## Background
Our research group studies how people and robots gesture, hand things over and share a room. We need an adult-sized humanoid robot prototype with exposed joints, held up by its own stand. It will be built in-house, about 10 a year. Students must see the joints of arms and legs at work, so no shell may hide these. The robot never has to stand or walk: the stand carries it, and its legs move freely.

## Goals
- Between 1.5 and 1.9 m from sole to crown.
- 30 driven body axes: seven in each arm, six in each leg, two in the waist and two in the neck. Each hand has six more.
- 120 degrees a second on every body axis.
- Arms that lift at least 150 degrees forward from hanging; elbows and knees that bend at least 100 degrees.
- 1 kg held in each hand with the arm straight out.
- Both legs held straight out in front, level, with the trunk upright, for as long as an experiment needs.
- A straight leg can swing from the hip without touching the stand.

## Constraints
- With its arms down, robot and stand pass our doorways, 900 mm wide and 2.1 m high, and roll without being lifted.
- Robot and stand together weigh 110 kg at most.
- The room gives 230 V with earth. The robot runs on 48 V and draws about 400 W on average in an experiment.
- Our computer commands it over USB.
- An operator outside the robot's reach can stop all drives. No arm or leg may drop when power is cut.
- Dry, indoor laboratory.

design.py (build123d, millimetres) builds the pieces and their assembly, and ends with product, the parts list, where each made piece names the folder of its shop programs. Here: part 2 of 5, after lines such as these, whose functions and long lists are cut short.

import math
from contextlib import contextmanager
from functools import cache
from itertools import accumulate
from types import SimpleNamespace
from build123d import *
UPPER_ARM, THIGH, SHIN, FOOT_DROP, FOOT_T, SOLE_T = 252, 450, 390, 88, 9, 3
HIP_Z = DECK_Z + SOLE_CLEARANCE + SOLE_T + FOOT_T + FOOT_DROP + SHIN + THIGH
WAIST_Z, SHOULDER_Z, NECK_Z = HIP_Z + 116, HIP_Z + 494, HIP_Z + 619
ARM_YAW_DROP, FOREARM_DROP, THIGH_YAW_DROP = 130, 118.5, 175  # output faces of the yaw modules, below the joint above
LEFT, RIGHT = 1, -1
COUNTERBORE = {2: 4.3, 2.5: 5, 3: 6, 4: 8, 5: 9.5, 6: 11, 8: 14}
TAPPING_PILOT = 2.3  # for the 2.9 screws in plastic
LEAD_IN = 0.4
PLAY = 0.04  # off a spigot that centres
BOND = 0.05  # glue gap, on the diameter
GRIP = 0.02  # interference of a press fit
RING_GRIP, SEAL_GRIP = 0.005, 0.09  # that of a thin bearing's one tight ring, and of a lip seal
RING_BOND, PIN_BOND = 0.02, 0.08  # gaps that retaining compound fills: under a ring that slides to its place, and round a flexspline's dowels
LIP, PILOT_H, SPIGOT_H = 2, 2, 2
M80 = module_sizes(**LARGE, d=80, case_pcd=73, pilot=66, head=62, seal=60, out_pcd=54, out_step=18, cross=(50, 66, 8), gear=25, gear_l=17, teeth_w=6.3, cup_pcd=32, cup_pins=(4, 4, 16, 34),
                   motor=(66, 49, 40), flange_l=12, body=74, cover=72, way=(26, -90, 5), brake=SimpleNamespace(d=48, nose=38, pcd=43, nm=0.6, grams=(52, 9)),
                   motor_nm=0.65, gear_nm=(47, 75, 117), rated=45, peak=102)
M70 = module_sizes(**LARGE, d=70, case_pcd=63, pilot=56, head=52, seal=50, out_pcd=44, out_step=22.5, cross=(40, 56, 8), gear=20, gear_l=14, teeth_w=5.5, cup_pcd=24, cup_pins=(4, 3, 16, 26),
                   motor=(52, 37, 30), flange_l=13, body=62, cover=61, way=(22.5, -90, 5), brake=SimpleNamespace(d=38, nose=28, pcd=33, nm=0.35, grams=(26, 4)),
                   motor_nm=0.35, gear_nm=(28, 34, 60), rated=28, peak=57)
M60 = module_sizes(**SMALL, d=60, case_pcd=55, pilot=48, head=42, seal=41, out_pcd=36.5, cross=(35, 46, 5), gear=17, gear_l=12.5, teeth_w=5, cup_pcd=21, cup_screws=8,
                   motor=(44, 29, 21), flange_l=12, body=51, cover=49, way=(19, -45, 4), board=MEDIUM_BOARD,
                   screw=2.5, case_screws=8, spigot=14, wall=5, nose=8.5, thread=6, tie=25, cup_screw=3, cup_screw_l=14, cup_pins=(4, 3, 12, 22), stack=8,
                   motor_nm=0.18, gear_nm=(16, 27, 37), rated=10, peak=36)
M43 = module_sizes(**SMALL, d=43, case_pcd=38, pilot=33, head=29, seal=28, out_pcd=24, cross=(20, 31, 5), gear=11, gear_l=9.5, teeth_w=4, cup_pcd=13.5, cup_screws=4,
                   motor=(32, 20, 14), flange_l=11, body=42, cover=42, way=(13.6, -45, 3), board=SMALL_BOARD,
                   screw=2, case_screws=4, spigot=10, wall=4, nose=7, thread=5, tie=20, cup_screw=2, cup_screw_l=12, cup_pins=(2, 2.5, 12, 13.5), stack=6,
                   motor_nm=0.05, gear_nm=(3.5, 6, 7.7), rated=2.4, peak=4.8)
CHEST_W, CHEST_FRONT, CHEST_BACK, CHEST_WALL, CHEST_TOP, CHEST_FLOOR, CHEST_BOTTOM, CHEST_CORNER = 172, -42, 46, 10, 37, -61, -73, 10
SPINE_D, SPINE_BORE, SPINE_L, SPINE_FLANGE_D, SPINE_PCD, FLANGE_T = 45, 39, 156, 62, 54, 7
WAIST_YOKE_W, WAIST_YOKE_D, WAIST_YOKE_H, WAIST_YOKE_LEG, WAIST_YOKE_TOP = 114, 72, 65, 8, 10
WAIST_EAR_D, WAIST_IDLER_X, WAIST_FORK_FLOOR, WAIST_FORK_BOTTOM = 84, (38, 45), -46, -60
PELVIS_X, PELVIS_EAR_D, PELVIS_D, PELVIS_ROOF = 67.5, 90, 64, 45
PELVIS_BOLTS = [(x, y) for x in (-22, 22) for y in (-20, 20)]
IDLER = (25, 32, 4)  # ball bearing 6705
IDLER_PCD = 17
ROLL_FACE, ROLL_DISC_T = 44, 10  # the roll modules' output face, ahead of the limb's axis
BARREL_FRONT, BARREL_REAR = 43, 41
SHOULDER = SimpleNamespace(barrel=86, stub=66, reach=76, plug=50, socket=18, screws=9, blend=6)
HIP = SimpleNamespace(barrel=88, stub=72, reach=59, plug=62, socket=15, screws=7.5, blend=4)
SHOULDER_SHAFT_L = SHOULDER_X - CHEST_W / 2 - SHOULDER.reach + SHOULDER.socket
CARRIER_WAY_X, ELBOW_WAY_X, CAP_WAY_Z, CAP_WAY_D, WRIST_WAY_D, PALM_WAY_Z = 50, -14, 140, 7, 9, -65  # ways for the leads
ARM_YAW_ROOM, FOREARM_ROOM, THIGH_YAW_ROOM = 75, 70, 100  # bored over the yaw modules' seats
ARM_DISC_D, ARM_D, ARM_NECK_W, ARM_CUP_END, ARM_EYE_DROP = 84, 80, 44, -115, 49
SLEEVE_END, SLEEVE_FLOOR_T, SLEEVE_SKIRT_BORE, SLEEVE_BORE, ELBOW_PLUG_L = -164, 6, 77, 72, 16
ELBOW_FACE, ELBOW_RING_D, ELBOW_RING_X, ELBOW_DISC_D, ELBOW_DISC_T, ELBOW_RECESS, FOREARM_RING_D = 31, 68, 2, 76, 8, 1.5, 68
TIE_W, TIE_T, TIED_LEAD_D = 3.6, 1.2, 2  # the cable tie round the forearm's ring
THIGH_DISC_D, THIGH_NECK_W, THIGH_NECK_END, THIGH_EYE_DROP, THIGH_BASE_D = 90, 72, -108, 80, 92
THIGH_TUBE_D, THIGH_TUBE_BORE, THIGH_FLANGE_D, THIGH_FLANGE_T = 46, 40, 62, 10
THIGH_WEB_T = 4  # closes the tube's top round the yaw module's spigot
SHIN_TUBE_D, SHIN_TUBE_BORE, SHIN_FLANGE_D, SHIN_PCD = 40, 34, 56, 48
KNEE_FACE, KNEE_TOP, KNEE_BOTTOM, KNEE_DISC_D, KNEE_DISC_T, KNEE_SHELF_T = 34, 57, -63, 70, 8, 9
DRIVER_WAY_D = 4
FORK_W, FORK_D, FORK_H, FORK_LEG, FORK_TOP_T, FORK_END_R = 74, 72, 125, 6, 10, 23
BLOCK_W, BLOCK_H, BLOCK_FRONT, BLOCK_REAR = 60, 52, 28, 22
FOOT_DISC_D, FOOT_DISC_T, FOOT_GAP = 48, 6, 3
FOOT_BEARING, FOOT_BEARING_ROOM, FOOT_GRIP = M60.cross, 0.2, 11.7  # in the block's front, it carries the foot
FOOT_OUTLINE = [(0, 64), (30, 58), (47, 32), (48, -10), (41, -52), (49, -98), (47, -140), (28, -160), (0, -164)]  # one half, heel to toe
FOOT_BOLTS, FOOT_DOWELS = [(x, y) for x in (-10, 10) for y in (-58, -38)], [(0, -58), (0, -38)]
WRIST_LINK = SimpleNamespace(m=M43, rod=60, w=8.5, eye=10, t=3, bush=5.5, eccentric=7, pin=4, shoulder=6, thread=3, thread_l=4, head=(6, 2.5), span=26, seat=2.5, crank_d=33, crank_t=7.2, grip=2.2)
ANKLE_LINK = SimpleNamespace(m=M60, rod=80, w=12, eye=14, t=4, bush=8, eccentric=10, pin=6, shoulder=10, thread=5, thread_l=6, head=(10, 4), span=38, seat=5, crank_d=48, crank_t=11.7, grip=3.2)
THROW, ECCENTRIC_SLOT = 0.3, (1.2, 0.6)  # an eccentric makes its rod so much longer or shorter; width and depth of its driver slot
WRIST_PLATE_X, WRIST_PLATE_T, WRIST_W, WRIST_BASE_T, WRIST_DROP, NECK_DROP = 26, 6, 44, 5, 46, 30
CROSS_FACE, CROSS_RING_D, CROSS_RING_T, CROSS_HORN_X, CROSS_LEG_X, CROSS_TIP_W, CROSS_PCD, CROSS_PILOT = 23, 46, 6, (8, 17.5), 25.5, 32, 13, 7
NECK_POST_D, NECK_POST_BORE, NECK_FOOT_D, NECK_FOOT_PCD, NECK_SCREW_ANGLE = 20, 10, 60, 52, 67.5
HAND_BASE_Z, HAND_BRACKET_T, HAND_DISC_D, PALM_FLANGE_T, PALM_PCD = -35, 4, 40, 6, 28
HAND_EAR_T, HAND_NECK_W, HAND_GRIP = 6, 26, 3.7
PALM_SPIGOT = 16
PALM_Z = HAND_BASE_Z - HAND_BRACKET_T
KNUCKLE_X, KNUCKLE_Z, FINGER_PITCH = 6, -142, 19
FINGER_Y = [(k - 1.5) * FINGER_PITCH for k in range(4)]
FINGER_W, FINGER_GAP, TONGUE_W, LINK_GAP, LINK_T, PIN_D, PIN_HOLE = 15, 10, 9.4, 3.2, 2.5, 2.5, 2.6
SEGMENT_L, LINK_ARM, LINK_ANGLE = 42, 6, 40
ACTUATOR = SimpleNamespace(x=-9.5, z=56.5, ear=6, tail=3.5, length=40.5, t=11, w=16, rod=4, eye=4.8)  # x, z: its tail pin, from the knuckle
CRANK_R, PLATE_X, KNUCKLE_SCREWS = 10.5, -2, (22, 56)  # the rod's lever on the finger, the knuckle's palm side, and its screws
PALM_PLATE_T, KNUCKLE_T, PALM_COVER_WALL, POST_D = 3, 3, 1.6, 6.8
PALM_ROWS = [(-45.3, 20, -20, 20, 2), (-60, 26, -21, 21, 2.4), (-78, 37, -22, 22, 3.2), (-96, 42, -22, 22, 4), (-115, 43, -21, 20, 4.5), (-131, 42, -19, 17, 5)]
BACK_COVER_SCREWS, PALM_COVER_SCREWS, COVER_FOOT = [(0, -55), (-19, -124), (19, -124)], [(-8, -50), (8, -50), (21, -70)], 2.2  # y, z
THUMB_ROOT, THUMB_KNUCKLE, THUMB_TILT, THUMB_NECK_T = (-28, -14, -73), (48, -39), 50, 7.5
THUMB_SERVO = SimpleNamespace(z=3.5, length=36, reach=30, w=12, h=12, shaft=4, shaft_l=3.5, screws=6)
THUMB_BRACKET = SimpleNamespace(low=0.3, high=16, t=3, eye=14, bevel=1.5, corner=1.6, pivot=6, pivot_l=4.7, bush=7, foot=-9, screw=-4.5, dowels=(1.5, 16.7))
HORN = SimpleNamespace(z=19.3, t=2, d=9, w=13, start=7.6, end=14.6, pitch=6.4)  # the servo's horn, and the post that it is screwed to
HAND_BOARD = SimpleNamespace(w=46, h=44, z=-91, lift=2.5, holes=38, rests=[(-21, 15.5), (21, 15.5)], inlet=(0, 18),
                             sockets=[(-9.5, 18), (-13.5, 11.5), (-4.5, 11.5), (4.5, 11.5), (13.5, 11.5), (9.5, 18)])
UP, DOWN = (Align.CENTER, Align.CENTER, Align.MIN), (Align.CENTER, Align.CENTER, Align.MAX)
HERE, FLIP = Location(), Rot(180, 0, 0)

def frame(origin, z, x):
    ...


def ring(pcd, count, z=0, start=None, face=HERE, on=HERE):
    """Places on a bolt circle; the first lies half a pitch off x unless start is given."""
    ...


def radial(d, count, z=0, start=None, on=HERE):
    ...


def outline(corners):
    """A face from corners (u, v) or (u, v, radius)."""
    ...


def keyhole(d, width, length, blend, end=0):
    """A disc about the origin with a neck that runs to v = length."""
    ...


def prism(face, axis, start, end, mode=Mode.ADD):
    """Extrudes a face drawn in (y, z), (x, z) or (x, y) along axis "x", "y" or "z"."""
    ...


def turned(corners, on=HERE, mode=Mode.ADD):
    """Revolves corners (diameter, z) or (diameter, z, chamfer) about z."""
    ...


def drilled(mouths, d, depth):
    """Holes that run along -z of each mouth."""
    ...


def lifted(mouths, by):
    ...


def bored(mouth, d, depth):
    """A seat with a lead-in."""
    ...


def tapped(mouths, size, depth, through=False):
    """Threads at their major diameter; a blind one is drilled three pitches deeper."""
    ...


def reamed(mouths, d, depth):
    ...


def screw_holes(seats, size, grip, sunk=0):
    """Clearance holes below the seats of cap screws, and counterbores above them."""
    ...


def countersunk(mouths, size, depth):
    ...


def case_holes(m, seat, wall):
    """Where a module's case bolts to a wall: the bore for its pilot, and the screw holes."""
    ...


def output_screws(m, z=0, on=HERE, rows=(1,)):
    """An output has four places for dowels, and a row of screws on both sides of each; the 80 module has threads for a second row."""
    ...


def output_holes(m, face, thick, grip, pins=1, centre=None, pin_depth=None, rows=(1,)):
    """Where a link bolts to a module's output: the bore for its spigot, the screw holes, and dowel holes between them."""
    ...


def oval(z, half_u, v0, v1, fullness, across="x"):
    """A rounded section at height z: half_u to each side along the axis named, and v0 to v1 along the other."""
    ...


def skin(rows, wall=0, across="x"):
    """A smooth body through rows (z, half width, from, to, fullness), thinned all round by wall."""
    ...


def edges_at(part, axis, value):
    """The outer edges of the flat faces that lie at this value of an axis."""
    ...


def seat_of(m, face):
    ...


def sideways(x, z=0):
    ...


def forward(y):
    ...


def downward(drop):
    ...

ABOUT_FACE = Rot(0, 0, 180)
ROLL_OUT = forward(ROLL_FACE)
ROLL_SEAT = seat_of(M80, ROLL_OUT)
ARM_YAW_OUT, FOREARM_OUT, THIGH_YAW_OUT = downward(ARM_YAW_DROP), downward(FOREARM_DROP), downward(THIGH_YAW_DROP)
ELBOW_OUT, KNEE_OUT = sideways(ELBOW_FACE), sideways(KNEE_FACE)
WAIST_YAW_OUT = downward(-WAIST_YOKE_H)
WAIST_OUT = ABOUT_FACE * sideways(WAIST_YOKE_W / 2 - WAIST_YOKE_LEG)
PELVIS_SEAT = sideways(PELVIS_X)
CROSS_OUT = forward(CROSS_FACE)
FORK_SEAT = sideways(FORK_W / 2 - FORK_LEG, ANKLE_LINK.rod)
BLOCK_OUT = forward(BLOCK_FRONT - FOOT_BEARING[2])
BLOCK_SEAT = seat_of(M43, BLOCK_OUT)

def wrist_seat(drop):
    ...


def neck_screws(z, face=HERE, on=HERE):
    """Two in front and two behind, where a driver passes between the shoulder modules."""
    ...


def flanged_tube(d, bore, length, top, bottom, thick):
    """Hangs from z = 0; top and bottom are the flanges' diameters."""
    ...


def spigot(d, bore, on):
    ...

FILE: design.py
def make_waist_yoke():
    x, inner, roof = WAIST_YOKE_W / 2, WAIST_YOKE_W / 2 - WAIST_YOKE_LEG, WAIST_YOKE_H - WAIST_YOKE_TOP
    with BuildPart() as yoke:
        prism(keyhole(WAIST_YOKE_D, WAIST_YOKE_D, WAIST_YOKE_H, 0), "x", -x, x)
        fillet(yoke.edges().filter_by(Axis.Y).group_by(Axis.Z)[-1], 13)
        prism(outline([(-inner, -40), (inner, -40), (inner, roof, 7), (-inner, roof, 7)]), "y", -40, 40, Mode.SUBTRACT)
        output_holes(M80, WAIST_YAW_OUT, WAIST_YOKE_TOP, WAIST_YOKE_TOP)
        drilled([WAIST_OUT * FLIP], M80.spigot, WAIST_YOKE_LEG)
        screw_holes(output_screws(M80, 4.5, WAIST_OUT, (1, 2)), 3, 4.5, WAIST_YOKE_LEG - 4.5)
        reamed(ring(M80.out_pcd, 1, WAIST_YOKE_LEG, 0, on=WAIST_OUT), 3 + GRIP, WAIST_YOKE_LEG)
        bored(sideways(x), IDLER[0] + 2, WAIST_YOKE_LEG)
        tapped(ring(IDLER[1] + 4, 4, on=sideways(x)), 3, WAIST_YOKE_LEG, through=True)
    return yoke.part


def make_waist_idler_pin():
    """Its flange lies on the yoke's outer face, z = 0"""
    shoulder = WAIST_IDLER_X[1] - WAIST_YOKE_W / 2
    with BuildPart() as pin:
        turned([(16, 3), (IDLER[1] + 14, 3, 0.5), (IDLER[1] + 14, 0), (IDLER[0] + 2 - PLAY, 0), (IDLER[0] + 2 - PLAY, shoulder), (IDLER[0] - RING_BOND, shoulder),
                (IDLER[0] - RING_BOND, shoulder - IDLER[2], LEAD_IN), (16, shoulder - IDLER[2])])
        countersunk(ring(IDLER[1] + 4, 4, 3), 3, 3)
    return pin.part


def make_waist_fork():
    seat = seat_of(M80, WAIST_OUT)
    inner, outer, (idler_in, idler_out) = seat.position.X, seat.position.X - M80.wall, WAIST_IDLER_X
    with BuildPart() as fork:
        prism(keyhole(WAIST_EAR_D, PELVIS_D, WAIST_FORK_BOTTOM, 20), "x", outer, idler_out)
        prism(outline([(inner, 50), (inner, WAIST_FORK_FLOOR, 5), (idler_in, WAIST_FORK_FLOOR, 5), (idler_in, 50)]), "y", -50, 50, Mode.SUBTRACT)
        case_holes(M80, seat, M80.wall)
        bored(sideways(idler_out), IDLER[1] - RING_GRIP, IDLER[2] + 0.3)
        drilled([sideways(idler_out)], IDLER[1] - 2, idler_out - idler_in)
        tapped([Pos(*at, WAIST_FORK_BOTTOM) * FLIP for at in PELVIS_BOLTS], 6, WAIST_FORK_FLOOR - WAIST_FORK_BOTTOM, through=True)
        reamed([Pos(0, y, WAIST_FORK_BOTTOM) * FLIP for y in (-20, 20)], 3 - GRIP, 5)
    return fork.part


PELVIS_TOP = WAIST_Z + WAIST_FORK_BOTTOM - HIP_Z


def make_pelvis():
    """Origin: the middle of the hip axis."""
    x = PELVIS_X + M80.wall
    with BuildPart() as pelvis:
        prism(keyhole(PELVIS_EAR_D, PELVIS_D, PELVIS_TOP, 12), "x", -x, x)
        prism(outline([(-x - 1, -50), (x + 1, -50), (x + 1, PELVIS_ROOF + 3), (WAIST_IDLER_X[1], PELVIS_TOP + 0.5), (-WAIST_IDLER_X[1], PELVIS_TOP + 0.5), (-x - 1, PELVIS_ROOF + 3)]),
              "y", -50, 50, Mode.INTERSECT)
        prism(outline([(-PELVIS_X, -50), (PELVIS_X, -50), (PELVIS_X, PELVIS_ROOF, 4.5), (-PELVIS_X, PELVIS_ROOF, 4.5)]), "y", -50, 50, Mode.SUBTRACT)
        for turn in (HERE, ABOUT_FACE):
            case_holes(M80, turn * PELVIS_SEAT, M80.wall)
        screw_holes([Pos(*at, PELVIS_ROOF) * FLIP for at in PELVIS_BOLTS], 6, PELVIS_TOP - PELVIS_ROOF)
        reamed([Pos(0, y, PELVIS_TOP) for y in (-20, 20)], 3 + GRIP, PELVIS_TOP - PELVIS_ROOF)
    return pelvis.part


# ================================================================ shoulder and hip
def stub_screws(c, d):
    """Radial screws, in the frame of the end of the shaft or hub that they hold."""
    return radial(d, 8, -c.screws, 0)


def stub_end(c):
    """Where that end lies in the carrier."""
    return sideways(c.socket - c.reach)


def make_drive_hub(m, c, length):
    """Bolts on a pitch module's output (z = 0) and plugs into the carrier."""
    with BuildPart() as hub:
        turned([(m.spigot, 0), (c.plug - 2 * PLAY, 0, 0.3), (c.plug - 2 * PLAY, length, 0.8), (c.plug - 22, length, 0.5), (c.plug - 22, 5), (m.spigot, 5)])
        output_holes(m, HERE, 6, 6, pin_depth=4.2)
        with BuildSketch(Plane.XY.offset(6)):  # flutes for the screws' heads
            with Locations(*output_screws(m)), Locations((4, 0)):
                SlotCenterToCenter(8, 6.4)
        extrude(amount=length, mode=Mode.SUBTRACT)
        tapped([Pos(0, 0, length) * p for p in stub_screws(c, c.plug)], 4, 12, through=True)
    return hub.part


def make_shoulder_shaft():
    return make_drive_hub(M70, SHOULDER, SHOULDER_SHAFT_L)


def make_hip_hub():
    return make_drive_hub(M80, HIP, HIP.socket)


def make_roll_carrier(c):
    """A barrel round the roll module, open at the rear, on a stub toward the body. Origin: where the two axes cross."""
    face = ROLL_FACE - M80.nose
    with BuildPart() as carrier:
        turned([(0, BARREL_FRONT), (c.barrel, BARREL_FRONT), (c.barrel, -BARREL_REAR), (0, -BARREL_REAR)], Rot(90, 0, 0))
        turned([(0, 0), (c.stub, 0), (c.stub, c.reach, 0.8), (0, c.reach)], Rot(0, -90, 0))
        fillet([e for e in carrier.edges() if e.geom_type not in (GeomType.CIRCLE, GeomType.LINE)], c.blend)
        turned([(0, BARREL_FRONT), (M80.d, BARREL_FRONT), (M80.d, face + M80.wall), (0, face + M80.wall)], Rot(90, 0, 0), Mode.SUBTRACT)
        bored(forward(-BARREL_REAR) * FLIP, M80.d + 1, BARREL_REAR + face)
        case_holes(M80, ROLL_SEAT, M80.wall)
        bored(sideways(-c.reach) * FLIP, c.plug, c.socket)
        drilled([stub_end(c) * FLIP], c.plug - 22, 25)
        countersunk([stub_end(c) * p for p in stub_screws(c, c.stub)], 4, (c.stub - c.plug) / 2 + 1)
    return carrier.part


def make_shoulder_carrier():
    with BuildPart() as carrier:
        add(make_roll_carrier(SHOULDER))
        prism(outline([(-36, BARREL_REAR + 1), (50, 24), (50, BARREL_REAR + 1)]), "z", -50, 50, Mode.SUBTRACT)  # the barrel is shorter on its outer side
        drilled([Pos(-CARRIER_WAY_X, 0, 0) * forward(0)], 10.5, BARREL_REAR)
    return carrier.part


def make_hip_carrier():
    return make_roll_carrier(HIP)


def yaw_seat_cut(m, out, height):
    """The room for an upright yaw module, and the recess under its wall for the screws' heads."""
    seat = seat_of(m, out)
    drilled([seat], m.d + 1, height)
    drilled([out], m.d, m.nose - m.wall)
    case_holes(m, seat, m.wall)


def make_shoulder_yoke():
    """A disc on the roll output, whose neck flows into the cup of the upper arm's yaw module."""
    front, back, r, neck = -ROLL_FACE - ROLL_DISC_T, -ROLL_FACE, ARM_D / 2, ARM_NECK_W / 2
    with BuildPart() as yoke:
        with BuildSketch(Plane.XZ.offset(-r - 1)) as face_on:
            Circle(ARM_DISC_D / 2)
            add(outline([(-neck, 0), (-neck, -58, 12), (-r - 1, -86, 40), (-r - 1, ARM_CUP_END), (r + 1, ARM_CUP_END), (r + 1, -86, 40), (neck, -58, 12), (neck, 0)]))
            fillet([v for v in face_on.vertices() if abs(abs(v.X) - neck) < 0.01 and v.Y > -45], 20)
        extrude(amount=r + 1 - front)
        prism(outline([(front, 50), (front, -72, 30), (-r - 2, -103), (-r - 2, ARM_CUP_END), (r + 2, ARM_CUP_END), (r + 2, -96), (8, -92, 30), (-22, -62, 30), (back, -56, 10), (back, 50)]),
              "x", -50, 50, Mode.INTERSECT)
        with BuildSketch(Plane.XY.offset(-50)):  # all that lies outside the cup and the neck
            with BuildSketch(mode=Mode.PRIVATE) as plan:
                add(keyhole(ARM_D, ARM_NECK_W, front - 5, 7))
            Rectangle(120, 130)
            add(plan.sketch, mode=Mode.SUBTRACT)
        extrude(amount=ARM_CUP_END + 50, mode=Mode.SUBTRACT)
        turned([(ARM_D, -105), (ARM_D + 40, -105), (ARM_D + 40, ARM_CUP_END), (ARM_D, ARM_CUP_END)], mode=Mode.SUBTRACT)
        rim = [e for e in yoke.edges() if e.center().Y < -r - 2.5 and abs(e.center().X) + max(e.center().Z, 0) > 1 and on_front(e)]
        fillet(rim, 3)
        turned([(0, ARM_CUP_END), (SLEEVE_SKIRT_BORE - 1, ARM_CUP_END), (SLEEVE_SKIRT_BORE - 1, 1 - ARM_YAW_DROP, LEAD_IN), (0, 1 - ARM_YAW_DROP)])
        yaw_seat_cut(M70, ARM_YAW_OUT, ARM_YAW_ROOM)
        output_holes(M80, ROLL_OUT, ROLL_DISC_T, 6, pins=4, pin_depth=6, rows=(1, 2))
        drilled(ring(M80.out_pcd, 4, ROLL_DISC_T, 0, on=ROLL_OUT), COUNTERBORE[3], ROLL_DISC_T - 6)
        drilled([forward(-front) * Pos(ARM_EYE_DROP, 0, 0)], 15, 16)
    return yoke.part


def on_front(edge):
    """True for an edge of the shoulder yoke that lies in its front face or on the slope below it."""
    front = -ROLL_FACE - ROLL_DISC_T
    return all(p.Y < front + 0.6 + max(0, -72 - p.Z) * 12 / 31 for p in (edge @ 0, edge @ 0.5, edge @ 1))


def sleeve_screws():
    return radial(ARM_D, 6, SLEEVE_END + ELBOW_PLUG_L / 2)


def make_arm_sleeve():
    """Turns with the upper arm's yaw output. Origin, as for the yoke: the shoulder's centre."""
    top, floor = ARM_CUP_END - 0.6, -ARM_YAW_DROP - SLEEVE_FLOOR_T
    with BuildPart() as part:
        turned([(SLEEVE_SKIRT_BORE, top), (ARM_D, top, 0.3), (ARM_D, SLEEVE_END, 0.3), (SLEEVE_BORE, SLEEVE_END, LEAD_IN), (SLEEVE_BORE, floor), (M70.spigot, floor),
                (M70.spigot, -ARM_YAW_DROP), (SLEEVE_SKIRT_BORE, -ARM_YAW_DROP)])
        output_holes(M70, ARM_YAW_OUT, SLEEVE_FLOOR_T, SLEEVE_FLOOR_T)
        countersunk(sleeve_screws(), 3, 5)
    return part.part


def make_elbow_bracket():
    """A plug in the sleeve that tapers to the ring round the elbow module. Origin: the elbow."""
    seat, top = seat_of(M60, ELBOW_OUT), UPPER_ARM + SLEEVE_END
    outer = seat.position.X + M60.wall
    with BuildPart() as bracket:
        turned([(0, -40), (ARM_D + 20, -40), (ARM_D + 20, 45), (ARM_D, 45), (ARM_D, top), (0, top)])
        with BuildSketch(Plane.YZ.offset(-50)) as side_on:
            Circle(ELBOW_RING_D / 2)
            add(outline([(-22, 0), (-22, 52, 30), (-42, top - 4), (-42, top), (42, top), (42, top - 4), (22, 52, 30), (22, 0)]))
            fillet([v for v in side_on.vertices() if abs(abs(v.X) - 22) < 0.01 and v.Y < 30], 20)
        extrude(amount=100, mode=Mode.INTERSECT)
        prism(outline([(ELBOW_RING_X, -40), (outer, -40), (outer, 54, 30), (42, top - 4), (42, top), (-42, top), (-42, top - 3), (ELBOW_RING_X, 52, 22)]), "y", -50, 50, Mode.INTERSECT)
        turned([(0, top), (SLEEVE_BORE - PLAY, top), (SLEEVE_BORE - PLAY, top + ELBOW_PLUG_L, 0.8), (0, top + ELBOW_PLUG_L)])
        drilled([Pos(0, 0, top + ELBOW_PLUG_L)], SLEEVE_BORE - 14, ELBOW_PLUG_L + 5)
        drilled([Pos(ELBOW_WAY_X, 0, top)], 9, 34)
        drilled([seat], M60.d + 1, seat.position.X - ELBOW_RING_X)
        case_holes(M60, seat, M60.wall)
        tapped(radial(SLEEVE_BORE, 6, top + ELBOW_PLUG_L / 2), 3, 8, through=True)
    return bracket.part


def rounded_section(z, u0, u1, v0, v1, radius):
    return (Pos(0, 0, z) * outline([(u0, v0, radius), (u1, v0, radius), (u1, v1, radius), (u0, v1, radius)])).outer_wire()


def make_forearm_carrier():
    """A disc on the elbow output that flows into a half shell and the ring of the forearm module."""
    seat, outer = seat_of(M60, FOREARM_OUT), ELBOW_FACE + ELBOW_DISC_T
    floor, r = seat.position.Z, FOREARM_RING_D / 2
    with BuildPart() as carrier:
        prism(keyhole(ELBOW_DISC_D, 54, -44, 30), "x", ELBOW_FACE, outer)
        fillet([e for e in edges_at(carrier, Axis.X, outer) if e.center().Z > -43], 3)
        add(Solid.make_loft([shell_section(-44, ELBOW_FACE, outer, 27), shell_section(floor, 12, r, math.sqrt(r * r - 144), r)]))
        with Locations((0, 0, floor)):
            Cylinder(r, M60.wall, align=DOWN)
        drilled([seat], M60.d + 1, FOREARM_ROOM)
        case_holes(M60, seat, M60.wall)
        drilled([sideways(outer)], M60.head + 6, ELBOW_RECESS)
        output_holes(M60, ELBOW_OUT, ELBOW_DISC_T - ELBOW_RECESS, 3.5, pins=4)
    return carrier.part


TIED_AT, TIE_Z = (FOREARM_RING_D + TIED_LEAD_D) / 2, M60.nose - M60.wall / 2 - FOREARM_DROP


def round_ring_and_lead(off):
    """What a taut band encloses, widened by off; the lead lies toward +x."""
    big, small, lead = FOREARM_RING_D / 2 + off, TIED_LEAD_D / 2 + off, Vector(TIED_AT, 0)
    up, down = (Vector(1, 0).rotate(Axis.Z, s * math.degrees(math.acos((big - small) / TIED_AT))) for s in (1, -1))
    return Face(Wire([Edge.make_three_point_arc(up * big, (-big, 0), down * big), Edge.make_line(down * big, lead + down * small),
                      Edge.make_three_point_arc(lead + down * small, (TIED_AT + small, 0), lead + up * small), Edge.make_line(lead + up * small, up * big)]))


def make_cable_tie():
    with BuildPart() as tie:
        prism(round_ring_and_lead(TIE_T), "z", -TIE_W / 2, TIE_W / 2)
        with PolarLocations(FOREARM_RING_D / 2 + 2.5, 1, 30):
            Box(4.2, 6.4, 6.2)
        prism(round_ring_and_lead(-GRIP), "z", -TIE_W, TIE_W, Mode.SUBTRACT)
    return tie.part


def shell_section(z, inner, outer, half, radius=None):
    """Across the forearm's shell: flat with round corners under the disc, or one arc of this radius at the ring."""
    if radius:
        end = math.degrees(math.acos(inner / radius))
        spot = lambda part: (radius * math.cos(math.radians(part * end)), radius * math.sin(math.radians(part * end)), z)
        parts = (-1, -0.8, -0.6, 0.6, 0.8, 1)
        edges = [Edge.make_three_point_arc(spot(a), spot((a + b) / 2), spot(b)) for a, b in zip(parts, parts[1:])]
    else:
        bulge = 3 * (1 - math.sqrt(0.5))
        edges = [Edge.make_line((inner, -half, z), (outer - 3, -half, z)), Edge.make_three_point_arc((outer - 3, -half, z), (outer - bulge, bulge - half, z), (outer, 3 - half, z)),
                 Edge.make_line((outer, 3 - half, z), (outer, half - 3, z)), Edge.make_three_point_arc((outer, half - 3, z), (outer - bulge, half - bulge, z), (outer - 3, half, z)),
                 Edge.make_line((outer - 3, half, z), (inner, half, z))]
    return Wire([*edges, Edge.make_line((inner, half, z), (inner, -half, z))])


def make_thigh_yoke():
    """A long plate on the hip roll output, on a shell that widens to the round base of the thigh's yaw module."""
    front, back, shelf = -ROLL_FACE - ROLL_DISC_T, -ROLL_FACE, 20 - THIGH_YAW_DROP
    shield = keyhole(THIGH_DISC_D, THIGH_NECK_W, THIGH_NECK_END, 50, end=30)
    with BuildPart() as plate:
        prism(shield, "y", front, back)
        fillet(edges_at(plate, Axis.Y, front), 4)
    with BuildPart() as yoke:
        add(Solid.make_loft([rounded_section(-72, -33, 33, back - 1, -back + 1, 5), rounded_section(THIGH_NECK_END - 2, -38, 38, back - 1, -back + 1, 14),
                             rounded_section(shelf, back, -back, back - 1, -back + 1, 43)], ruled=True))
        prism(shield, "y", back - 1, back + 8)
        prism(outline([(front, -72), (back, -72), (back, -84, 14), (-22, -108, 30), (-4, shelf), (front, shelf)]), "x", -50, 50, Mode.INTERSECT)
        turned([(0, shelf), (THIGH_BASE_D, shelf, 0.7), (THIGH_BASE_D, 1 - THIGH_YAW_DROP, 0.8), (0, 1 - THIGH_YAW_DROP)])
        add(plate.part)
        yaw_seat_cut(M80, THIGH_YAW_OUT, THIGH_YAW_ROOM)
        drilled([forward(-front)], M80.head + 6, 1)
        output_holes(M80, ROLL_OUT, ROLL_DISC_T - 1, 6, pins=4)
        screw_holes(output_screws(M80, ROLL_DISC_T, ROLL_OUT, (2,)), M80.screw, ROLL_DISC_T)
        drilled([forward(-front) * Pos(THIGH_EYE_DROP, 0, 0)], 18, 20)
    return yoke.part


# ================================================================ leg
THIGH_TUBE_L = THIGH - THIGH_YAW_DROP - KNEE_TOP
SHIN_TUBE_L = SHIN + KNEE_BOTTOM - FORK_H


def thigh_screws(drop):
    """Over and under the screws that hold the thigh in the second row of its output's threads."""
    return output_screws(M80, 0, downward(drop), (2,))


def shin_screws(z, on=HERE):
    """The same for the shin's upper screws, which stand half a pitch from its lower ones."""
    return ring(SHIN_PCD, 8, z, 0, FLIP, on)


def make_thigh_tube():
    with BuildPart() as tube:
        turned(flanged_tube(THIGH_TUBE_D, THIGH_TUBE_BORE, THIGH_TUBE_L, THIGH_FLANGE_D, THIGH_FLANGE_D, THIGH_FLANGE_T))
        spigot(THIGH_TUBE_D, THIGH_TUBE_BORE, Pos(0, 0, -THIGH_TUBE_L) * FLIP)
        Cylinder(THIGH_TUBE_BORE / 2, THIGH_WEB_T, align=DOWN)
        output_holes(M80, downward(0), THIGH_FLANGE_T, THIGH_FLANGE_T, pin_depth=5, rows=(2,))
        screw_holes(ring(M80.out_pcd, 8, THIGH_FLANGE_T - THIGH_TUBE_L), 3, THIGH_FLANGE_T)
        drilled(thigh_screws(THIGH_TUBE_L) + ring(M80.out_pcd, 8), DRIVER_WAY_D, THIGH_FLANGE_T)
    return tube.part


def make_shin_tube():
    with BuildPart() as tube:
        turned(flanged_tube(SHIN_TUBE_D, SHIN_TUBE_BORE, SHIN_TUBE_L, SHIN_FLANGE_D, SHIN_FLANGE_D, FLANGE_T))
        spigot(SHIN_TUBE_D, SHIN_TUBE_BORE, HERE)
        spigot(SHIN_TUBE_D, SHIN_TUBE_BORE, Pos(0, 0, -SHIN_TUBE_L) * FLIP)
        screw_holes(shin_screws(-FLANGE_T) + ring(SHIN_PCD, 8, FLANGE_T - SHIN_TUBE_L), 3, FLANGE_T)
        drilled(shin_screws(-SHIN_TUBE_L) + ring(SHIN_PCD, 8), DRIVER_WAY_D, FLANGE_T)
    return tube.part


def knee_angle(disc_d, x0, x1, flange_d, end):
    """An ear about the knee axis, and a round shelf for the tube's flange whose outer face lies at z = end."""
    under = end - math.copysign(KNEE_SHELF_T, end)
    prism(keyhole(disc_d, flange_d, end, 15), "x", x0, x1)
    prism(outline([(0, end), (0, under), (x0, under, 6.5), (x0, under / 2), (x1, under / 2), (x1, end)]), "y", -flange_d / 2, flange_d / 2)
    with Locations((0, 0, (end + under) / 2)):
        Cylinder(flange_d / 2, KNEE_SHELF_T)


def make_knee_upper_bracket():
    seat = seat_of(M80, KNEE_OUT)
    with BuildPart() as bracket:
        knee_angle(M80.d + 2, seat.position.X, seat.position.X + M80.wall, THIGH_FLANGE_D, KNEE_TOP)
        case_holes(M80, seat, M80.wall)
        bored(Pos(0, 0, KNEE_TOP), THIGH_TUBE_D, SPIGOT_H + 0.3)
        drilled([Pos(0, 0, KNEE_TOP)], SHIN_TUBE_BORE, KNEE_SHELF_T)
        tapped(ring(M80.out_pcd, 8, KNEE_TOP), 3, 6.8)
        drilled([p * FLIP for p in thigh_screws(-KNEE_TOP)], DRIVER_WAY_D, 2 * KNEE_SHELF_T)
    return bracket.part


def make_knee_lower_bracket():
    with BuildPart() as bracket:
        knee_angle(KNEE_DISC_D, KNEE_FACE, KNEE_FACE + KNEE_DISC_T, SHIN_FLANGE_D, KNEE_BOTTOM)
        output_holes(M80, KNEE_OUT, KNEE_DISC_T, 4.5, pins=4)
        screw_holes(output_screws(M80, KNEE_DISC_T, KNEE_OUT, (2,)), M80.screw, KNEE_DISC_T)
        bored(Pos(0, 0, KNEE_BOTTOM) * FLIP, SHIN_TUBE_D, SPIGOT_H + 0.3)
        drilled([Pos(0, 0, KNEE_BOTTOM) * FLIP], SHIN_TUBE_BORE, KNEE_SHELF_T)
        tapped(shin_screws(KNEE_BOTTOM), 3, 6)
    return bracket.part

def make_ankle_fork():
    """Origin: the ankle. The pitch module sits under its roof, on the outer leg (+x)."""
    x, inner, y, roof = FORK_W / 2, FORK_W / 2 - FORK_LEG, FORK_D / 2, FORK_H - FORK_TOP_T
    with BuildPart() as fork:
        prism(outline([(-y, FORK_H), (-y, 30, 60), (-FORK_END_R, -FORK_END_R, 20), (FORK_END_R, -FORK_END_R, 20), (y, 30, 60), (y, FORK_H)]), "x", -x, x)
        fillet(fork.edges().filter_by(Axis.Y).group_by(Axis.Z)[-1], 3)
        prism(outline([(-inner, -30), (inner, -30), (inner, roof, 4.5), (-inner, roof, 4.5)]), "y", -y, y, Mode.SUBTRACT)
        case_holes(M60, FORK_SEAT, FORK_LEG)
        with BuildSketch(Plane.YZ.offset(-x)):
            with BuildLine(mode=Mode.PRIVATE):
                bow = CenterArc((0, ANKLE_LINK.rod + 28), 30, 225, 90)
            SlotArc(bow, 13)
        extrude(amount=FORK_LEG, mode=Mode.SUBTRACT)
        for turn in (HERE, ABOUT_FACE):
            bored(turn * sideways(x), IDLER[1] - RING_GRIP, IDLER[2])
            drilled([turn * sideways(x)], IDLER[1] - 2, FORK_LEG)
        bored(Pos(0, 0, FORK_H), SHIN_TUBE_D, SPIGOT_H + 0.3)
        drilled([Pos(0, 0, FORK_H)], SHIN_TUBE_BORE, FORK_TOP_T)
        tapped(ring(SHIN_PCD, 8, FORK_H), 3, FORK_TOP_T, through=True)
        drilled(shin_screws(roof), DRIVER_WAY_D, FORK_TOP_T)
    return fork.part


JOURNAL_SEAT, JOURNAL_DOWEL = 3, 4  # how deep the ankle's journals sit in the block, and the pins that carry the lever's torque


def journal_screws(z, on=HERE):
    return ring(IDLER_PCD, 2, z, 30, on=on) + ring(IDLER_PCD, 2, z, -30, on=on)


def journal_dowels(z, face=HERE, on=HERE):
    return ring(IDLER_PCD, 2, z, 90, face, on)


def make_ankle_block():
    """The roll module sits behind a wall, and the foot's bearing ahead of it."""
    with BuildPart() as block:
        with BuildSketch(Plane.XZ.offset(-BLOCK_REAR)):
            RectangleRounded(BLOCK_W, BLOCK_H, 10)
        extrude(amount=BLOCK_REAR + BLOCK_FRONT)
        bored(forward(-BLOCK_REAR) * FLIP, M43.d + 0.6, BLOCK_REAR - BLOCK_SEAT.position.Y)
        bored(forward(BLOCK_FRONT), FOOT_BEARING[1] + BOND, FOOT_BEARING[2] + FOOT_BEARING_ROOM)
        drilled([BLOCK_OUT], M43.d, M43.nose - M43.wall)
        drilled([BLOCK_SEAT * FLIP], M43.pilot, M43.wall)
        screw_holes(ring(M43.case_pcd, 4, M43.wall, on=BLOCK_SEAT), 2, M43.wall)
        for turn in (HERE, ABOUT_FACE):
            bored(turn * sideways(BLOCK_W / 2), IDLER[0], JOURNAL_SEAT)
            tapped(journal_screws(-JOURNAL_SEAT, turn * sideways(BLOCK_W / 2)), 3, 10, through=True)
            reamed(journal_dowels(-JOURNAL_SEAT, on=turn * sideways(BLOCK_W / 2)), JOURNAL_DOWEL + GRIP, 10)
    return block.part


def crank_pins(link, z):
    """Where the two rods are pinned to a crank or lever."""
    return ring(link.span, 2, z, 0)


def pin_seats(link, z):
    """Each shoulder screw stands in a reamed seat, which takes the rod's pull off its thread."""
    reamed(crank_pins(link, z), link.pin, link.seat)
    tapped(crank_pins(link, z - link.seat), link.thread, link.crank_t - link.seat, through=True)


ANKLE_LEVER_X = FORK_W / 2 - FORK_LEG + M60.nose
JOURNAL_END = BLOCK_W / 2 - JOURNAL_SEAT
ANKLE_SCREW_X = JOURNAL_END + 11  # seat of the journals' screws


def ankle_journal(disc_d, low, high):
    """Runs through a fork bearing into the block; z is the distance from the ankle's centre."""
    turned([(0, JOURNAL_END), (IDLER[0] - RING_BOND, JOURNAL_END, LEAD_IN), (IDLER[0] - RING_BOND, FORK_W / 2), (IDLER[0] + 2, FORK_W / 2), (IDLER[0] + 2, low), (disc_d, low),
            (disc_d, high, 0.5), (0, high)])
    screw_holes(journal_screws(ANKLE_SCREW_X), 3, ANKLE_SCREW_X - JOURNAL_END, high - ANKLE_SCREW_X)


def make_ankle_lever():
    top = ANKLE_LEVER_X + ANKLE_LINK.crank_t
    with BuildPart() as lever:
        ankle_journal(ANKLE_LINK.crank_d, ANKLE_LEVER_X, top)
        pin_seats(ANKLE_LINK, top)
        reamed(journal_dowels(JOURNAL_END, FLIP), JOURNAL_DOWEL - GRIP, 8)
    return lever.part


def make_ankle_pin():
    with BuildPart() as pin:
        ankle_journal(IDLER[1] + 2, FORK_W / 2 + 0.5, top := FORK_W / 2 + 3)
        drilled(journal_dowels(top), JOURNAL_DOWEL, top - JOURNAL_END)  # for a puller
    return pin.part


CRANK_CLOCK = Rot(0, 0, 90)  # the dowel lies between the two rod pins


def make_crank(link):
    """On a module's output, z = 0."""
    with BuildPart() as crank:
        turned([(link.m.spigot, 0), (link.crank_d, 0, 0.3), (link.crank_d, link.crank_t, 0.3), (link.m.spigot, link.crank_t)])
        output_holes(link.m, CRANK_CLOCK, link.crank_t, link.grip)
        pin_seats(link, link.crank_t)
    return crank.part


def make_rod(link):
    """Its eye at the origin takes the crank's bush, the other the lever's eccentric."""
    with BuildPart() as rod:
        with BuildSketch() as plan:
            with Locations((link.rod / 2, 0)):
                Rectangle(link.rod, link.w)
            with Locations((0, 0), (link.rod, 0)):
                Circle(link.eye / 2)
            fillet([v for v in plan.vertices() if abs(abs(v.Y) - link.w / 2) < 1e-3], link.eye)
        extrude(amount=link.t)
        reamed([Pos(0, 0, link.t)], link.bush, link.t)
        reamed([Pos(link.rod, 0, link.t)], link.eccentric, link.t)
    return rod.part


def make_eccentric(link):
    """It is turned in its rod until the shoulder screw drops into the lever's seat, and retaining compound then sets it"""
    d, (slot_w, slot_deep) = link.eccentric - BOND, ECCENTRIC_SLOT
    with BuildPart() as eccentric:
        turned([(0, 0), (d, 0, 0.3), (d, link.t), (0, link.t)])
        reamed([Pos(0, THROW, link.t)], link.pin + GRIP, link.t)
        with Locations((0, 0, link.t)):
            Box(link.eye, slot_w, slot_deep, align=DOWN, mode=Mode.SUBTRACT)
    return eccentric.part


def make_foot_bracket():
    """Its journal reaches through the foot's bearing to the roll module's output."""
    back, (journal, _, width) = -BLOCK_FRONT - FOOT_GAP, FOOT_BEARING
    front = back - FOOT_DISC_T
    with BuildPart() as bracket:
        with BuildSketch(Plane.XZ.offset(20)) as face_on:
            Circle(FOOT_DISC_D / 2)
            add(outline([(-15, 0), (-15, -58, 30), (-18, -72, 30), (-18, -FOOT_DROP), (18, -FOOT_DROP), (18, -72, 30), (15, -58, 30), (15, 0)]))
            fillet([v for v in face_on.vertices() if abs(abs(v.X) - 15) < 0.01 and v.Y > -25], 15)
        extrude(amount=50)
        prism(outline([(back, 30), (front, 30), (front, -30, 40), (front - 10, -72, 7), (-66, -76, 4), (-66, -FOOT_DROP), (back, -FOOT_DROP)]), "x", -30, 30, Mode.INTERSECT)
        turned([(0, 0), (journal - RING_BOND, 0, LEAD_IN), (journal - RING_BOND, width), (journal + 3, width), (journal + 3, width + FOOT_GAP), (0, width + FOOT_GAP)], BLOCK_OUT)
        output_holes(M43, BLOCK_OUT, width + FOOT_GAP + FOOT_DISC_T, FOOT_GRIP)
        tapped([Pos(*at, -FOOT_DROP) * FLIP for at in FOOT_BOLTS], 4, 8)
        reamed([Pos(*at, -FOOT_DROP) * FLIP for at in FOOT_DOWELS], 3 - GRIP, 5)
    return bracket.part


def footprint():
    points = FOOT_OUTLINE + [(-x, y) for x, y in FOOT_OUTLINE[-2:0:-1]]
    return Face(Wire([Edge.make_spline([Vector(*p) for p in points[::-1]], periodic=True)]))


def make_foot():
    """Its top is z = 0, under the ankle."""
    with BuildPart() as foot:
        prism(footprint(), "z", -FOOT_T, 0)
        fillet(edges_at(foot, Axis.Z, 0), 3)
        countersunk([Pos(*at, -FOOT_T) * FLIP for at in FOOT_BOLTS], 4, FOOT_T)
        reamed([Pos(*at) for at in FOOT_DOWELS], 3 + GRIP, 5)
    return foot.part


def make_sole():
    with BuildPart() as sole:
        prism(footprint(), "z", 0, SOLE_T)
    return sole.part


# ================================================================ wrist and neck
def make_linkage_bracket(drop):
    """Its base bolts on at z = 0; the plate holds the pitch module, drop below, and the pivot's bearing one rod further."""
    x, outer, r, pivot = WRIST_PLATE_X, WRIST_PLATE_X + WRIST_PLATE_T, WRIST_W / 2, -drop - WRIST_LINK.rod
    with BuildPart() as bracket:
        prism(outline([(-r, 0), (-r, -drop - 12, 60), (-18, pivot - 19, 17), (18, pivot - 19, 17), (r, -drop - 12, 60), (r, 0)]), "x", x, outer)
        prism(Rot(0, 0, -90) * keyhole(WRIST_W, WRIST_W, outer, 0), "z", -WRIST_BASE_T, 0)
        output_holes(M60, downward(0), WRIST_BASE_T, WRIST_BASE_T)
        case_holes(M43, wrist_seat(drop), WRIST_PLATE_T)
        bored(sideways(outer, pivot), M43.cross[1] + BOND, M43.cross[2])
        drilled([sideways(outer, pivot)], M43.cross[1] - 2.6, WRIST_PLATE_T)
    return bracket.part


def make_wrist_bracket():
    return make_linkage_bracket(WRIST_DROP)


def make_neck_bracket():
    return make_linkage_bracket(NECK_DROP)


CROSS_END = WRIST_PLATE_X + WRIST_PLATE_T
WRIST_LEVER_X = WRIST_PLATE_X + M43.nose
WRIST_SCREW_X = CROSS_END + 4  # seat of the lever's screws


def make_cross():
    """Carries the second module of a wrist or the neck across its own journal; its leg is a crescent round that module. Origin: where the axes meet."""
    seat, leg_in, journal = seat_of(M43, CROSS_OUT), (M43.d + 1) / 2, M43.cross[0]
    face, r, end, tip = seat.position.Y, CROSS_RING_D / 2, journal / 2 + 3, CROSS_TIP_W / 2
    with BuildPart() as cross:
        prism(outline([(face, -r), (end, -tip, tip - 1), (end, tip, tip - 1), (face, r)]), "x", 0, CROSS_LEG_X)
        prism(outline([(CROSS_HORN_X[0], face), (CROSS_LEG_X, face), (CROSS_LEG_X, end), (CROSS_HORN_X[1], end)]), "z", -r, r, Mode.INTERSECT)
        drilled([seat], 2 * leg_in, end - face)
        prism(Rot(0, 0, -90) * keyhole(CROSS_RING_D, CROSS_RING_D, CROSS_LEG_X, 0), "y", face - CROSS_RING_T, face)
        turned([(0, CROSS_LEG_X), (journal + 3, CROSS_LEG_X), (journal + 3, CROSS_END - M43.cross[2]), (journal + RING_GRIP, CROSS_END - M43.cross[2]),
                (journal + RING_GRIP, CROSS_END - 0.1, LEAD_IN), (0, CROSS_END - 0.1)], sideways(0))
        bored(seat * FLIP, M43.pilot, PILOT_H + 0.3)
        drilled([seat * FLIP], M43.head + 1, CROSS_RING_T)
        screw_holes(ring(M43.case_pcd, M43.case_screws, M43.wall, on=seat), M43.screw, M43.wall, CROSS_RING_T - M43.wall)
        reamed([sideways(CROSS_END - 0.1)], CROSS_PILOT, CROSS_END - leg_in)
        tapped(ring(CROSS_PCD, 4, on=sideways(CROSS_END - 0.1)), 2.5, CROSS_END - leg_in + 1, through=True)
        reamed(ring(CROSS_PCD, 1, 0, 0, on=sideways(CROSS_END - 0.1)), M43.dowel - GRIP, 5)
    return cross.part


def make_wrist_lever():
    """z is the distance from the wrist's centre."""
    top = WRIST_LEVER_X + WRIST_LINK.crank_t
    with BuildPart() as lever:
        turned([(0, CROSS_END - 2), (CROSS_PILOT - PLAY, CROSS_END - 2, LEAD_IN), (CROSS_PILOT - PLAY, CROSS_END), (M43.cross[0] + 1.6, CROSS_END), (M43.cross[0] + 1.6, WRIST_LEVER_X),
                (WRIST_LINK.crank_d, WRIST_LEVER_X, 0.3), (WRIST_LINK.crank_d, top, 0.3), (0, top)])
        screw_holes(ring(CROSS_PCD, 4, WRIST_SCREW_X), 2.5, WRIST_SCREW_X - CROSS_END, top - WRIST_SCREW_X)
        reamed(ring(CROSS_PCD, 4, top, 0), M43.dowel + GRIP, top - CROSS_END)  # the cross stands another way round in each wrist and in the neck
        pin_seats(WRIST_LINK, top)
    return lever.part


NECK_POST_L = NECK_Z - WRIST_LINK.rod - NECK_DROP - SHOULDER_Z - CHEST_FLOOR


def make_neck_post():
    """Stands on the chest's floor, z = 0."""
    under = NECK_POST_L - 4
    with BuildPart() as post:
        turned([(NECK_POST_BORE, 0), (NECK_FOOT_D, 0, 0.5), (NECK_FOOT_D, FLANGE_T), (NECK_POST_D, FLANGE_T), (NECK_POST_D, under), (M60.head, under), (M60.head, NECK_POST_L, 0.3),
                (NECK_POST_BORE, NECK_POST_L)])
        spigot(NECK_POST_D, NECK_POST_BORE, FLIP)
        spigot(M60.spigot, NECK_POST_BORE, Pos(0, 0, NECK_POST_L))
        screw_holes(neck_screws(FLANGE_T), 3, FLANGE_T)
        tapped(ring(M60.out_pcd, 8, NECK_POST_L), M60.screw, NECK_POST_L - under, through=True)
    return post.part


# ================================================================ hand
def make_hand_bracket():
    """Origin, as for the palm: the wrist's centre."""
    front, back = -CROSS_FACE - HAND_EAR_T, -CROSS_FACE
    with BuildPart() as bracket:
        prism(keyhole(HAND_DISC_D - 2, HAND_NECK_W, PALM_Z, 10), "y", front, back)
        prism(keyhole(HAND_DISC_D, HAND_NECK_W, front, 7), "z", PALM_Z, HAND_BASE_Z)
        prism(outline([(front, PALM_Z), (0, PALM_Z), (0, HAND_BASE_Z), (back, HAND_BASE_Z, 4.2), (back, 0), (front, 0)]), "x", -HAND_NECK_W / 2, HAND_NECK_W / 2)
        output_holes(M43, CROSS_OUT, HAND_EAR_T, HAND_GRIP, centre=SPIGOT_H + 0.5)
        countersunk(ring(PALM_PCD, 4, HAND_BASE_Z, 0), 3, HAND_BRACKET_T)
        drilled([Pos(0, 0, HAND_BASE_Z)], WRIST_WAY_D, HAND_BRACKET_T)
        bored(Pos(0, 0, PALM_Z) * FLIP, PALM_SPIGOT, SPIGOT_H + 0.3)
    return bracket.part


# A finger's frame: the knuckle's pin is the y axis, the straight finger points to -z and bends toward -x.
LINK_ROOT = (LINK_ARM * math.cos(math.radians(LINK_ANGLE)), -LINK_ARM * math.sin(math.radians(LINK_ANGLE)))  # x, z from the knuckle
LINK_TIP = (-LINK_ROOT[0], LINK_ROOT[1])  # x, z from the middle joint
LINK_L = math.hypot(2 * LINK_ROOT[0], SEGMENT_L)
ACTUATOR_PIN = Pos(ACTUATOR.x, 0, ACTUATOR.z)


def across(x, z, y):
    """The mouth of a pin's hole."""
    return frame((x, y, z), (0, 1, 0), (1, 0, 0))


def tongue(on, corners):
    add(on * extrude(Plane.XZ * outline(corners), amount=TONGUE_W / 2, both=True, mode=Mode.PRIVATE))


def tail_lug(on):
    """The actuator swings on a pin in this lug, so that its rod is only pulled and pushed."""
    r = ACTUATOR.ear / 2
    tip, front, rear = ACTUATOR.x - r, ACTUATOR.z - r, ACTUATOR.z + r
    tongue(on, [(PLATE_X + 1, front - 3), (PLATE_X, front - 3), (PLATE_X, front, 2.1), (tip, front, r - 0.2), (tip, rear, r - 0.2), (PLATE_X + 1, rear)])
    reamed([on * across(ACTUATOR.x, ACTUATOR.z, TONGUE_W / 2)], PIN_D - GRIP, TONGUE_W)


def knuckle(on, end, thick):
    """Two lugs for the finger's pin and the link's pin, with the link between them, on a strip that runs back to z = end."""
    back = PLATE_X + thick
    tongue(on, [(PLATE_X, end), (PLATE_X, 7, 4.5), (-4, 2, 3), (-4, -8, 2.8), (4.5, -8, 2.8), (8.5, -4, 2.8), (5, 8, 4), (back, 12, 4.5), (back, end)])
    with Locations(on * Pos(0, 0, -4)):
        Box(30, LINK_GAP, 12, mode=Mode.SUBTRACT)
    reamed([on * across(0, 0, TONGUE_W / 2)], PIN_D + 0.03, TONGUE_W)
    reamed([on * across(*LINK_ROOT, TONGUE_W / 2)], PIN_D - GRIP, TONGUE_W)


def make_knuckle():
    """The base of one finger and of its actuator."""
    with BuildPart() as part:
        knuckle(HERE, ACTUATOR.z + ACTUATOR.ear / 2, KNUCKLE_T)
        tail_lug(HERE)
        front, rear = knuckle_screws(HERE)
        tapped([front], 2, KNUCKLE_T, through=True)
        tapped([rear], 2, KNUCKLE_T + 1)
    return part.part


def knuckle_screws(on):
    return [on * sideways(PLATE_X + KNUCKLE_T, z) for z in KNUCKLE_SCREWS]


def finger_frames():
    return [Pos(KNUCKLE_X, y, KNUCKLE_Z) for y in FINGER_Y]


PALM_FACE = KNUCKLE_X + PLATE_X + KNUCKLE_T
PALM_BACK = PALM_FACE + PALM_PLATE_T
THUMB_SERVO_Z = THUMB_ROOT[2] + THUMB_SERVO.z + THUMB_SERVO.h / 2
THUMB_REACH = PALM_FACE - THUMB_ROOT[0]


def thumb_root(side):
    return Pos(THUMB_ROOT[0], side * THUMB_ROOT[1], THUMB_ROOT[2])


def servo_screws(x, on=HERE):
    """Like the two that follow, at this x from the thumb's root."""
    return [on * sideways(x, THUMB_SERVO.z + (THUMB_SERVO.h + s * THUMB_SERVO.screws) / 2) for s in (-1, 1)]


def thumb_dowels(x, on=HERE):
    return [on * sideways(x, z) for z in THUMB_BRACKET.dowels]


def thumb_screws(x, on=HERE):
    return [on * sideways(x, THUMB_BRACKET.screw)]


def hand_board_seats(x):
    return [Pos(0, s * HAND_BOARD.holes / 2, 0) * sideways(x, HAND_BOARD.z) for s in (-1, 1)]


def make_palm_frame():
    """Serves both hands: it has the holes for thumb bracket and palm cover on either side."""
    top, end = PALM_Z - PALM_FLANGE_T, KNUCKLE_Z + 14.5
    half = [(15, top), (15, -52, 15), (34, -84, 20), (35, end, 1)]
    with BuildPart() as palm:
        with Locations((0, 0, PALM_Z)):
            Cylinder(HAND_DISC_D / 2, PALM_FLANGE_T, align=DOWN)
        spigot(PALM_SPIGOT, WRIST_WAY_D, Pos(0, 0, PALM_Z))
        prism(outline(half + [(-c[0], *c[1:]) for c in half[::-1]]), "x", PALM_FACE, PALM_BACK)
        for place in finger_frames():
            screw_holes(lifted(knuckle_screws(place), PALM_PLATE_T), 2, PALM_PLATE_T)
        for root in (thumb_root(LEFT), thumb_root(RIGHT)):
            screw_holes(servo_screws(THUMB_REACH + PALM_PLATE_T, root), 2, PALM_PLATE_T)
            countersunk(thumb_screws(THUMB_REACH + PALM_PLATE_T, root), 3, PALM_PLATE_T)
            reamed(thumb_dowels(THUMB_REACH + PALM_PLATE_T, root), PIN_D + GRIP, PALM_PLATE_T)
        with Locations(*hand_board_seats(PALM_BACK)):
            Cylinder(2.5, HAND_BOARD.lift, align=UP)
        with Locations(*(Pos(0, y, z) * sideways(PALM_BACK, HAND_BOARD.z) for y, z in HAND_BOARD.rests)):  # they bear the push on the board's plugs
            Cylinder(1.5, HAND_BOARD.lift, align=UP)
        tapped(hand_board_seats(PALM_BACK + HAND_BOARD.lift), 2, PALM_PLATE_T + HAND_BOARD.lift, through=True)
        tapped(cover_screws(PALM_BACK, 1) + cover_screws(PALM_BACK, -1) + cover_screws(PALM_BACK, -1, RIGHT)[2:], 2, PALM_PLATE_T, through=True)
        tapped(ring(PALM_PCD, 4, PALM_Z, 0), 3, PALM_FLANGE_T, through=True)
        drilled([Pos(0, 0, PALM_Z)], WRIST_WAY_D, PALM_FLANGE_T)
        with BuildSketch(Plane.YZ.offset(PALM_FACE)):  # way for the leads
            with Locations((0, PALM_WAY_Z)):
                SlotOverall(19, 9)
        extrude(amount=PALM_PLATE_T, mode=Mode.SUBTRACT)
    return palm.part


def cover_screws(x, side, hand=LEFT):
    """The screws of the back cover (side 1) or the palm cover (-1), at this x; their z points to +x."""
    return [Pos(0, hand * y, 0) * sideways(x, z) for y, z in (BACK_COVER_SCREWS if side > 0 else PALM_COVER_SCREWS)]


def palm_shell(side):
    """One half of the hand's skin, with posts down to the palm frame."""
    seam, plate = PALM_FACE - 3, PALM_BACK if side > 0 else PALM_FACE
    feet = [p if side > 0 else p * FLIP for p in cover_screws(plate, side)]
    longer = [(PALM_ROWS[0][0] + 0.5, *PALM_ROWS[0][1:]), *PALM_ROWS[1:-1], (PALM_ROWS[-1][0] - 0.5, *PALM_ROWS[-1][1:])]
    with BuildPart() as room:
        add(skin(longer, PALM_COVER_WALL, "y"))
        with Locations(*feet):
            Cylinder(POST_D / 2, 30, align=UP, mode=Mode.SUBTRACT)
    with BuildPart() as shell:
        add(skin(PALM_ROWS, 0, "y"))
        add(room.part, mode=Mode.SUBTRACT)
        split(bisect_by=Plane.YZ.offset(seam + 0.15 * side), keep=Keep.TOP if side > 0 else Keep.BOTTOM)
        with Locations(*feet):
            Cylinder(POST_D / 2, 2 * COVER_FOOT, align=UP)
        screw_holes(lifted(feet, COVER_FOOT), 2, COVER_FOOT, 30)
    return shell.part


def make_hand_back_cover():
    return palm_shell(1)


def make_left_palm_cover():
    with BuildPart() as cover:
        add(palm_shell(-1))
        prism(outline([(-60, -53), (-6.5, -53, 1), (-6.5, -66), (-1, -66, 2), (-1, -99, 6), (-60, -115)]), "x", -40, -4.5, Mode.SUBTRACT)  # the thumb swings in this opening
    return cover.part


def make_right_palm_cover():
    with BuildPart() as cover:
        add(mirror(make_left_palm_cover(), Plane.XZ, mode=Mode.PRIVATE))
    return cover.part


def rod_pin(bend):
    """Where the actuator's rod is pinned to the finger, at this bend of the knuckle."""
    return (Rot(0, bend - LINK_ANGLE, 0) * Pos(-CRANK_R, 0, 0)).position


def stroke(start, bend):
    """How far the rod draws in between two bends."""
    return round((rod_pin(start) - ACTUATOR_PIN.position).length - (rod_pin(bend) - ACTUATOR_PIN.position).length, 2)


def make_finger_segment():
    """A channel, open to the palm; the pins of both joints and of the actuator's rod are pressed through its cheeks."""
    with BuildPart() as segment:
        prism(outline([(6.5, 6, 6), (-5, 6, 5), (-13.5, -7, 4), (-7.5, -15, 8), (-7.5, -SEGMENT_L - 7, 6.5), (7.5, -SEGMENT_L - 7, 6.5), (7.5, -10, 20)]), "y", -FINGER_W / 2, FINGER_W / 2)
        fillet(edges_at(segment, Axis.Y, -FINGER_W / 2) + edges_at(segment, Axis.Y, FINGER_W / 2), 1.2)
        prism(outline([(-20, 10), (-20, -60), (20, -60), (20, 9 - SEGMENT_L), (5.6, 9 - SEGMENT_L), (5.6, -12), (20, -12), (20, 10)]), "y", -FINGER_GAP / 2, FINGER_GAP / 2, Mode.SUBTRACT)
        reamed([across(x, z, FINGER_W / 2) for x, _, z in ((0, 0, 0), (0, 0, -SEGMENT_L), rod_pin(0))], PIN_D - GRIP, FINGER_W)
    return segment.part


def make_tip(rows):
    """Origin: the middle joint."""
    with BuildPart() as tip:
        add(Solid.make_loft([oval(z, wide, x - thick, x + thick, 2.6, "y") for z, x, thick, wide in rows]))
        prism(outline([(4.5, -10), (4.5, 4.5, 4), (-3, 4.5, 3), (-8, -3, 3), (-5, -10)]), "y", -TONGUE_W / 2, TONGUE_W / 2)
        with Locations((0, 0, -0.5)):
            Box(30, LINK_GAP, 14, mode=Mode.SUBTRACT)
        reamed([across(0, 0, TONGUE_W / 2)], PIN_D + 0.03, TONGUE_W)
        reamed([across(*LINK_TIP, TONGUE_W / 2)], PIN_D - GRIP, TONGUE_W)
    return tip.part


def make_finger_link():
    with BuildPart() as link:
        with BuildSketch():
            with Locations((LINK_L / 2, 0)):
                Rectangle(LINK_L, 3)
            with Locations((0, 0), (LINK_L, 0)):
                Circle(2.4)
        extrude(amount=LINK_T)
        reamed([Pos(x, 0, LINK_T) for x in (0, LINK_L)], PIN_D + 0.03, LINK_T)
    return link.part


def make_actuator_case():
    """Coreless motor, gears, lead screw and position sensor in one case. Origin: the pin between its two ears."""
    with BuildPart() as case:
        with BuildSketch(Plane.XY.offset(-ACTUATOR.tail)):
            RectangleRounded(ACTUATOR.t, ACTUATOR.w, 3)
        extrude(amount=-ACTUATOR.length)
        for start in (-FINGER_W / 2, FINGER_GAP / 2):
            prism(keyhole(ACTUATOR.ear, ACTUATOR.ear, -ACTUATOR.tail, 0), "y", start, start + (FINGER_W - FINGER_GAP) / 2)
        drilled([across(0, 0, FINGER_W / 2)], PIN_D + 0.03, FINGER_W)
        drilled([Pos(0, 0, -ACTUATOR.tail - ACTUATOR.length) * FLIP], ACTUATOR.rod + 0.1, 31)
    return case.part


def make_actuator_rod():
    """Origin: its eye."""
    with BuildPart() as rod:
        Cylinder(ACTUATOR.rod / 2, 36, align=UP)
        Cylinder(ACTUATOR.eye / 2, TONGUE_W, rotation=(90, 0, 0))
        drilled([across(0, 0, TONGUE_W / 2)], PIN_D + 0.03, TONGUE_W)
    return rod.part


THUMB_FRAME = Pos(THUMB_KNUCKLE[0], 0, THUMB_KNUCKLE[1]) * Rot(0, -THUMB_TILT, 0)


def d_shaft(d):
    with BuildSketch() as section:
        Circle(d / 2)
        with Locations((d / 2, 0)):
            Rectangle(1, d, mode=Mode.SUBTRACT)
    return section.sketch.face()


def horn_seats():
    return [Pos((HORN.start + HORN.end) / 2, s * HORN.pitch / 2, HORN.z + HORN.t) for s in (-1, 1)]


def make_thumb_base():
    """Straddles the bracket: its hub turns on the trunnion (the z axis), its post stands under the horn. A pocket holds the thumb's actuator."""
    rows = [(11, 9, -13, 7, 3), (22, 11.5, -15.5, 10, 3.2), (38, 11.5, -15.5, 12, 3.2), (52, 11, -15, 8, 3.4), (60, 9.5, -13, 3, 3.4)]
    with BuildPart() as base:
        add(THUMB_FRAME * skin(rows, 0, "y"))
        split(bisect_by=Plane.XY.offset(-0.5), keep=Keep.BOTTOM)
        Cylinder(THUMB_BRACKET.eye / 2, 9, align=DOWN)
        prism(outline([(HORN.start, -8), (HORN.start, HORN.z), (HORN.end, HORN.z), (HORN.end + 5, -6)]), "y", -HORN.w / 2, HORN.w / 2)
        knuckle(THUMB_FRAME, 18, THUMB_NECK_T)
        with Locations(THUMB_FRAME * Pos(PLATE_X - 10, 0, 10)):
            Box(20, ACTUATOR.w + 0.6, ACTUATOR.z - ACTUATOR.ear / 2 - 10, align=UP, mode=Mode.SUBTRACT)
        with Locations(*[THUMB_FRAME * ACTUATOR_PIN * Pos(ACTUATOR.tail - 5, s * (TONGUE_W / 2 + 5), 0) for s in (-1, 1)]):  # room for its ears
            Box(10, 10, 2 * ACTUATOR.tail + 0.4, mode=Mode.SUBTRACT)
        tail_lug(THUMB_FRAME)
        drilled([HERE], THUMB_BRACKET.pivot + 0.2, THUMB_BRACKET.pivot_l + 0.3)
        drilled(lifted(horn_seats(), -HORN.t), TAPPING_PILOT, 9)
    return base.part
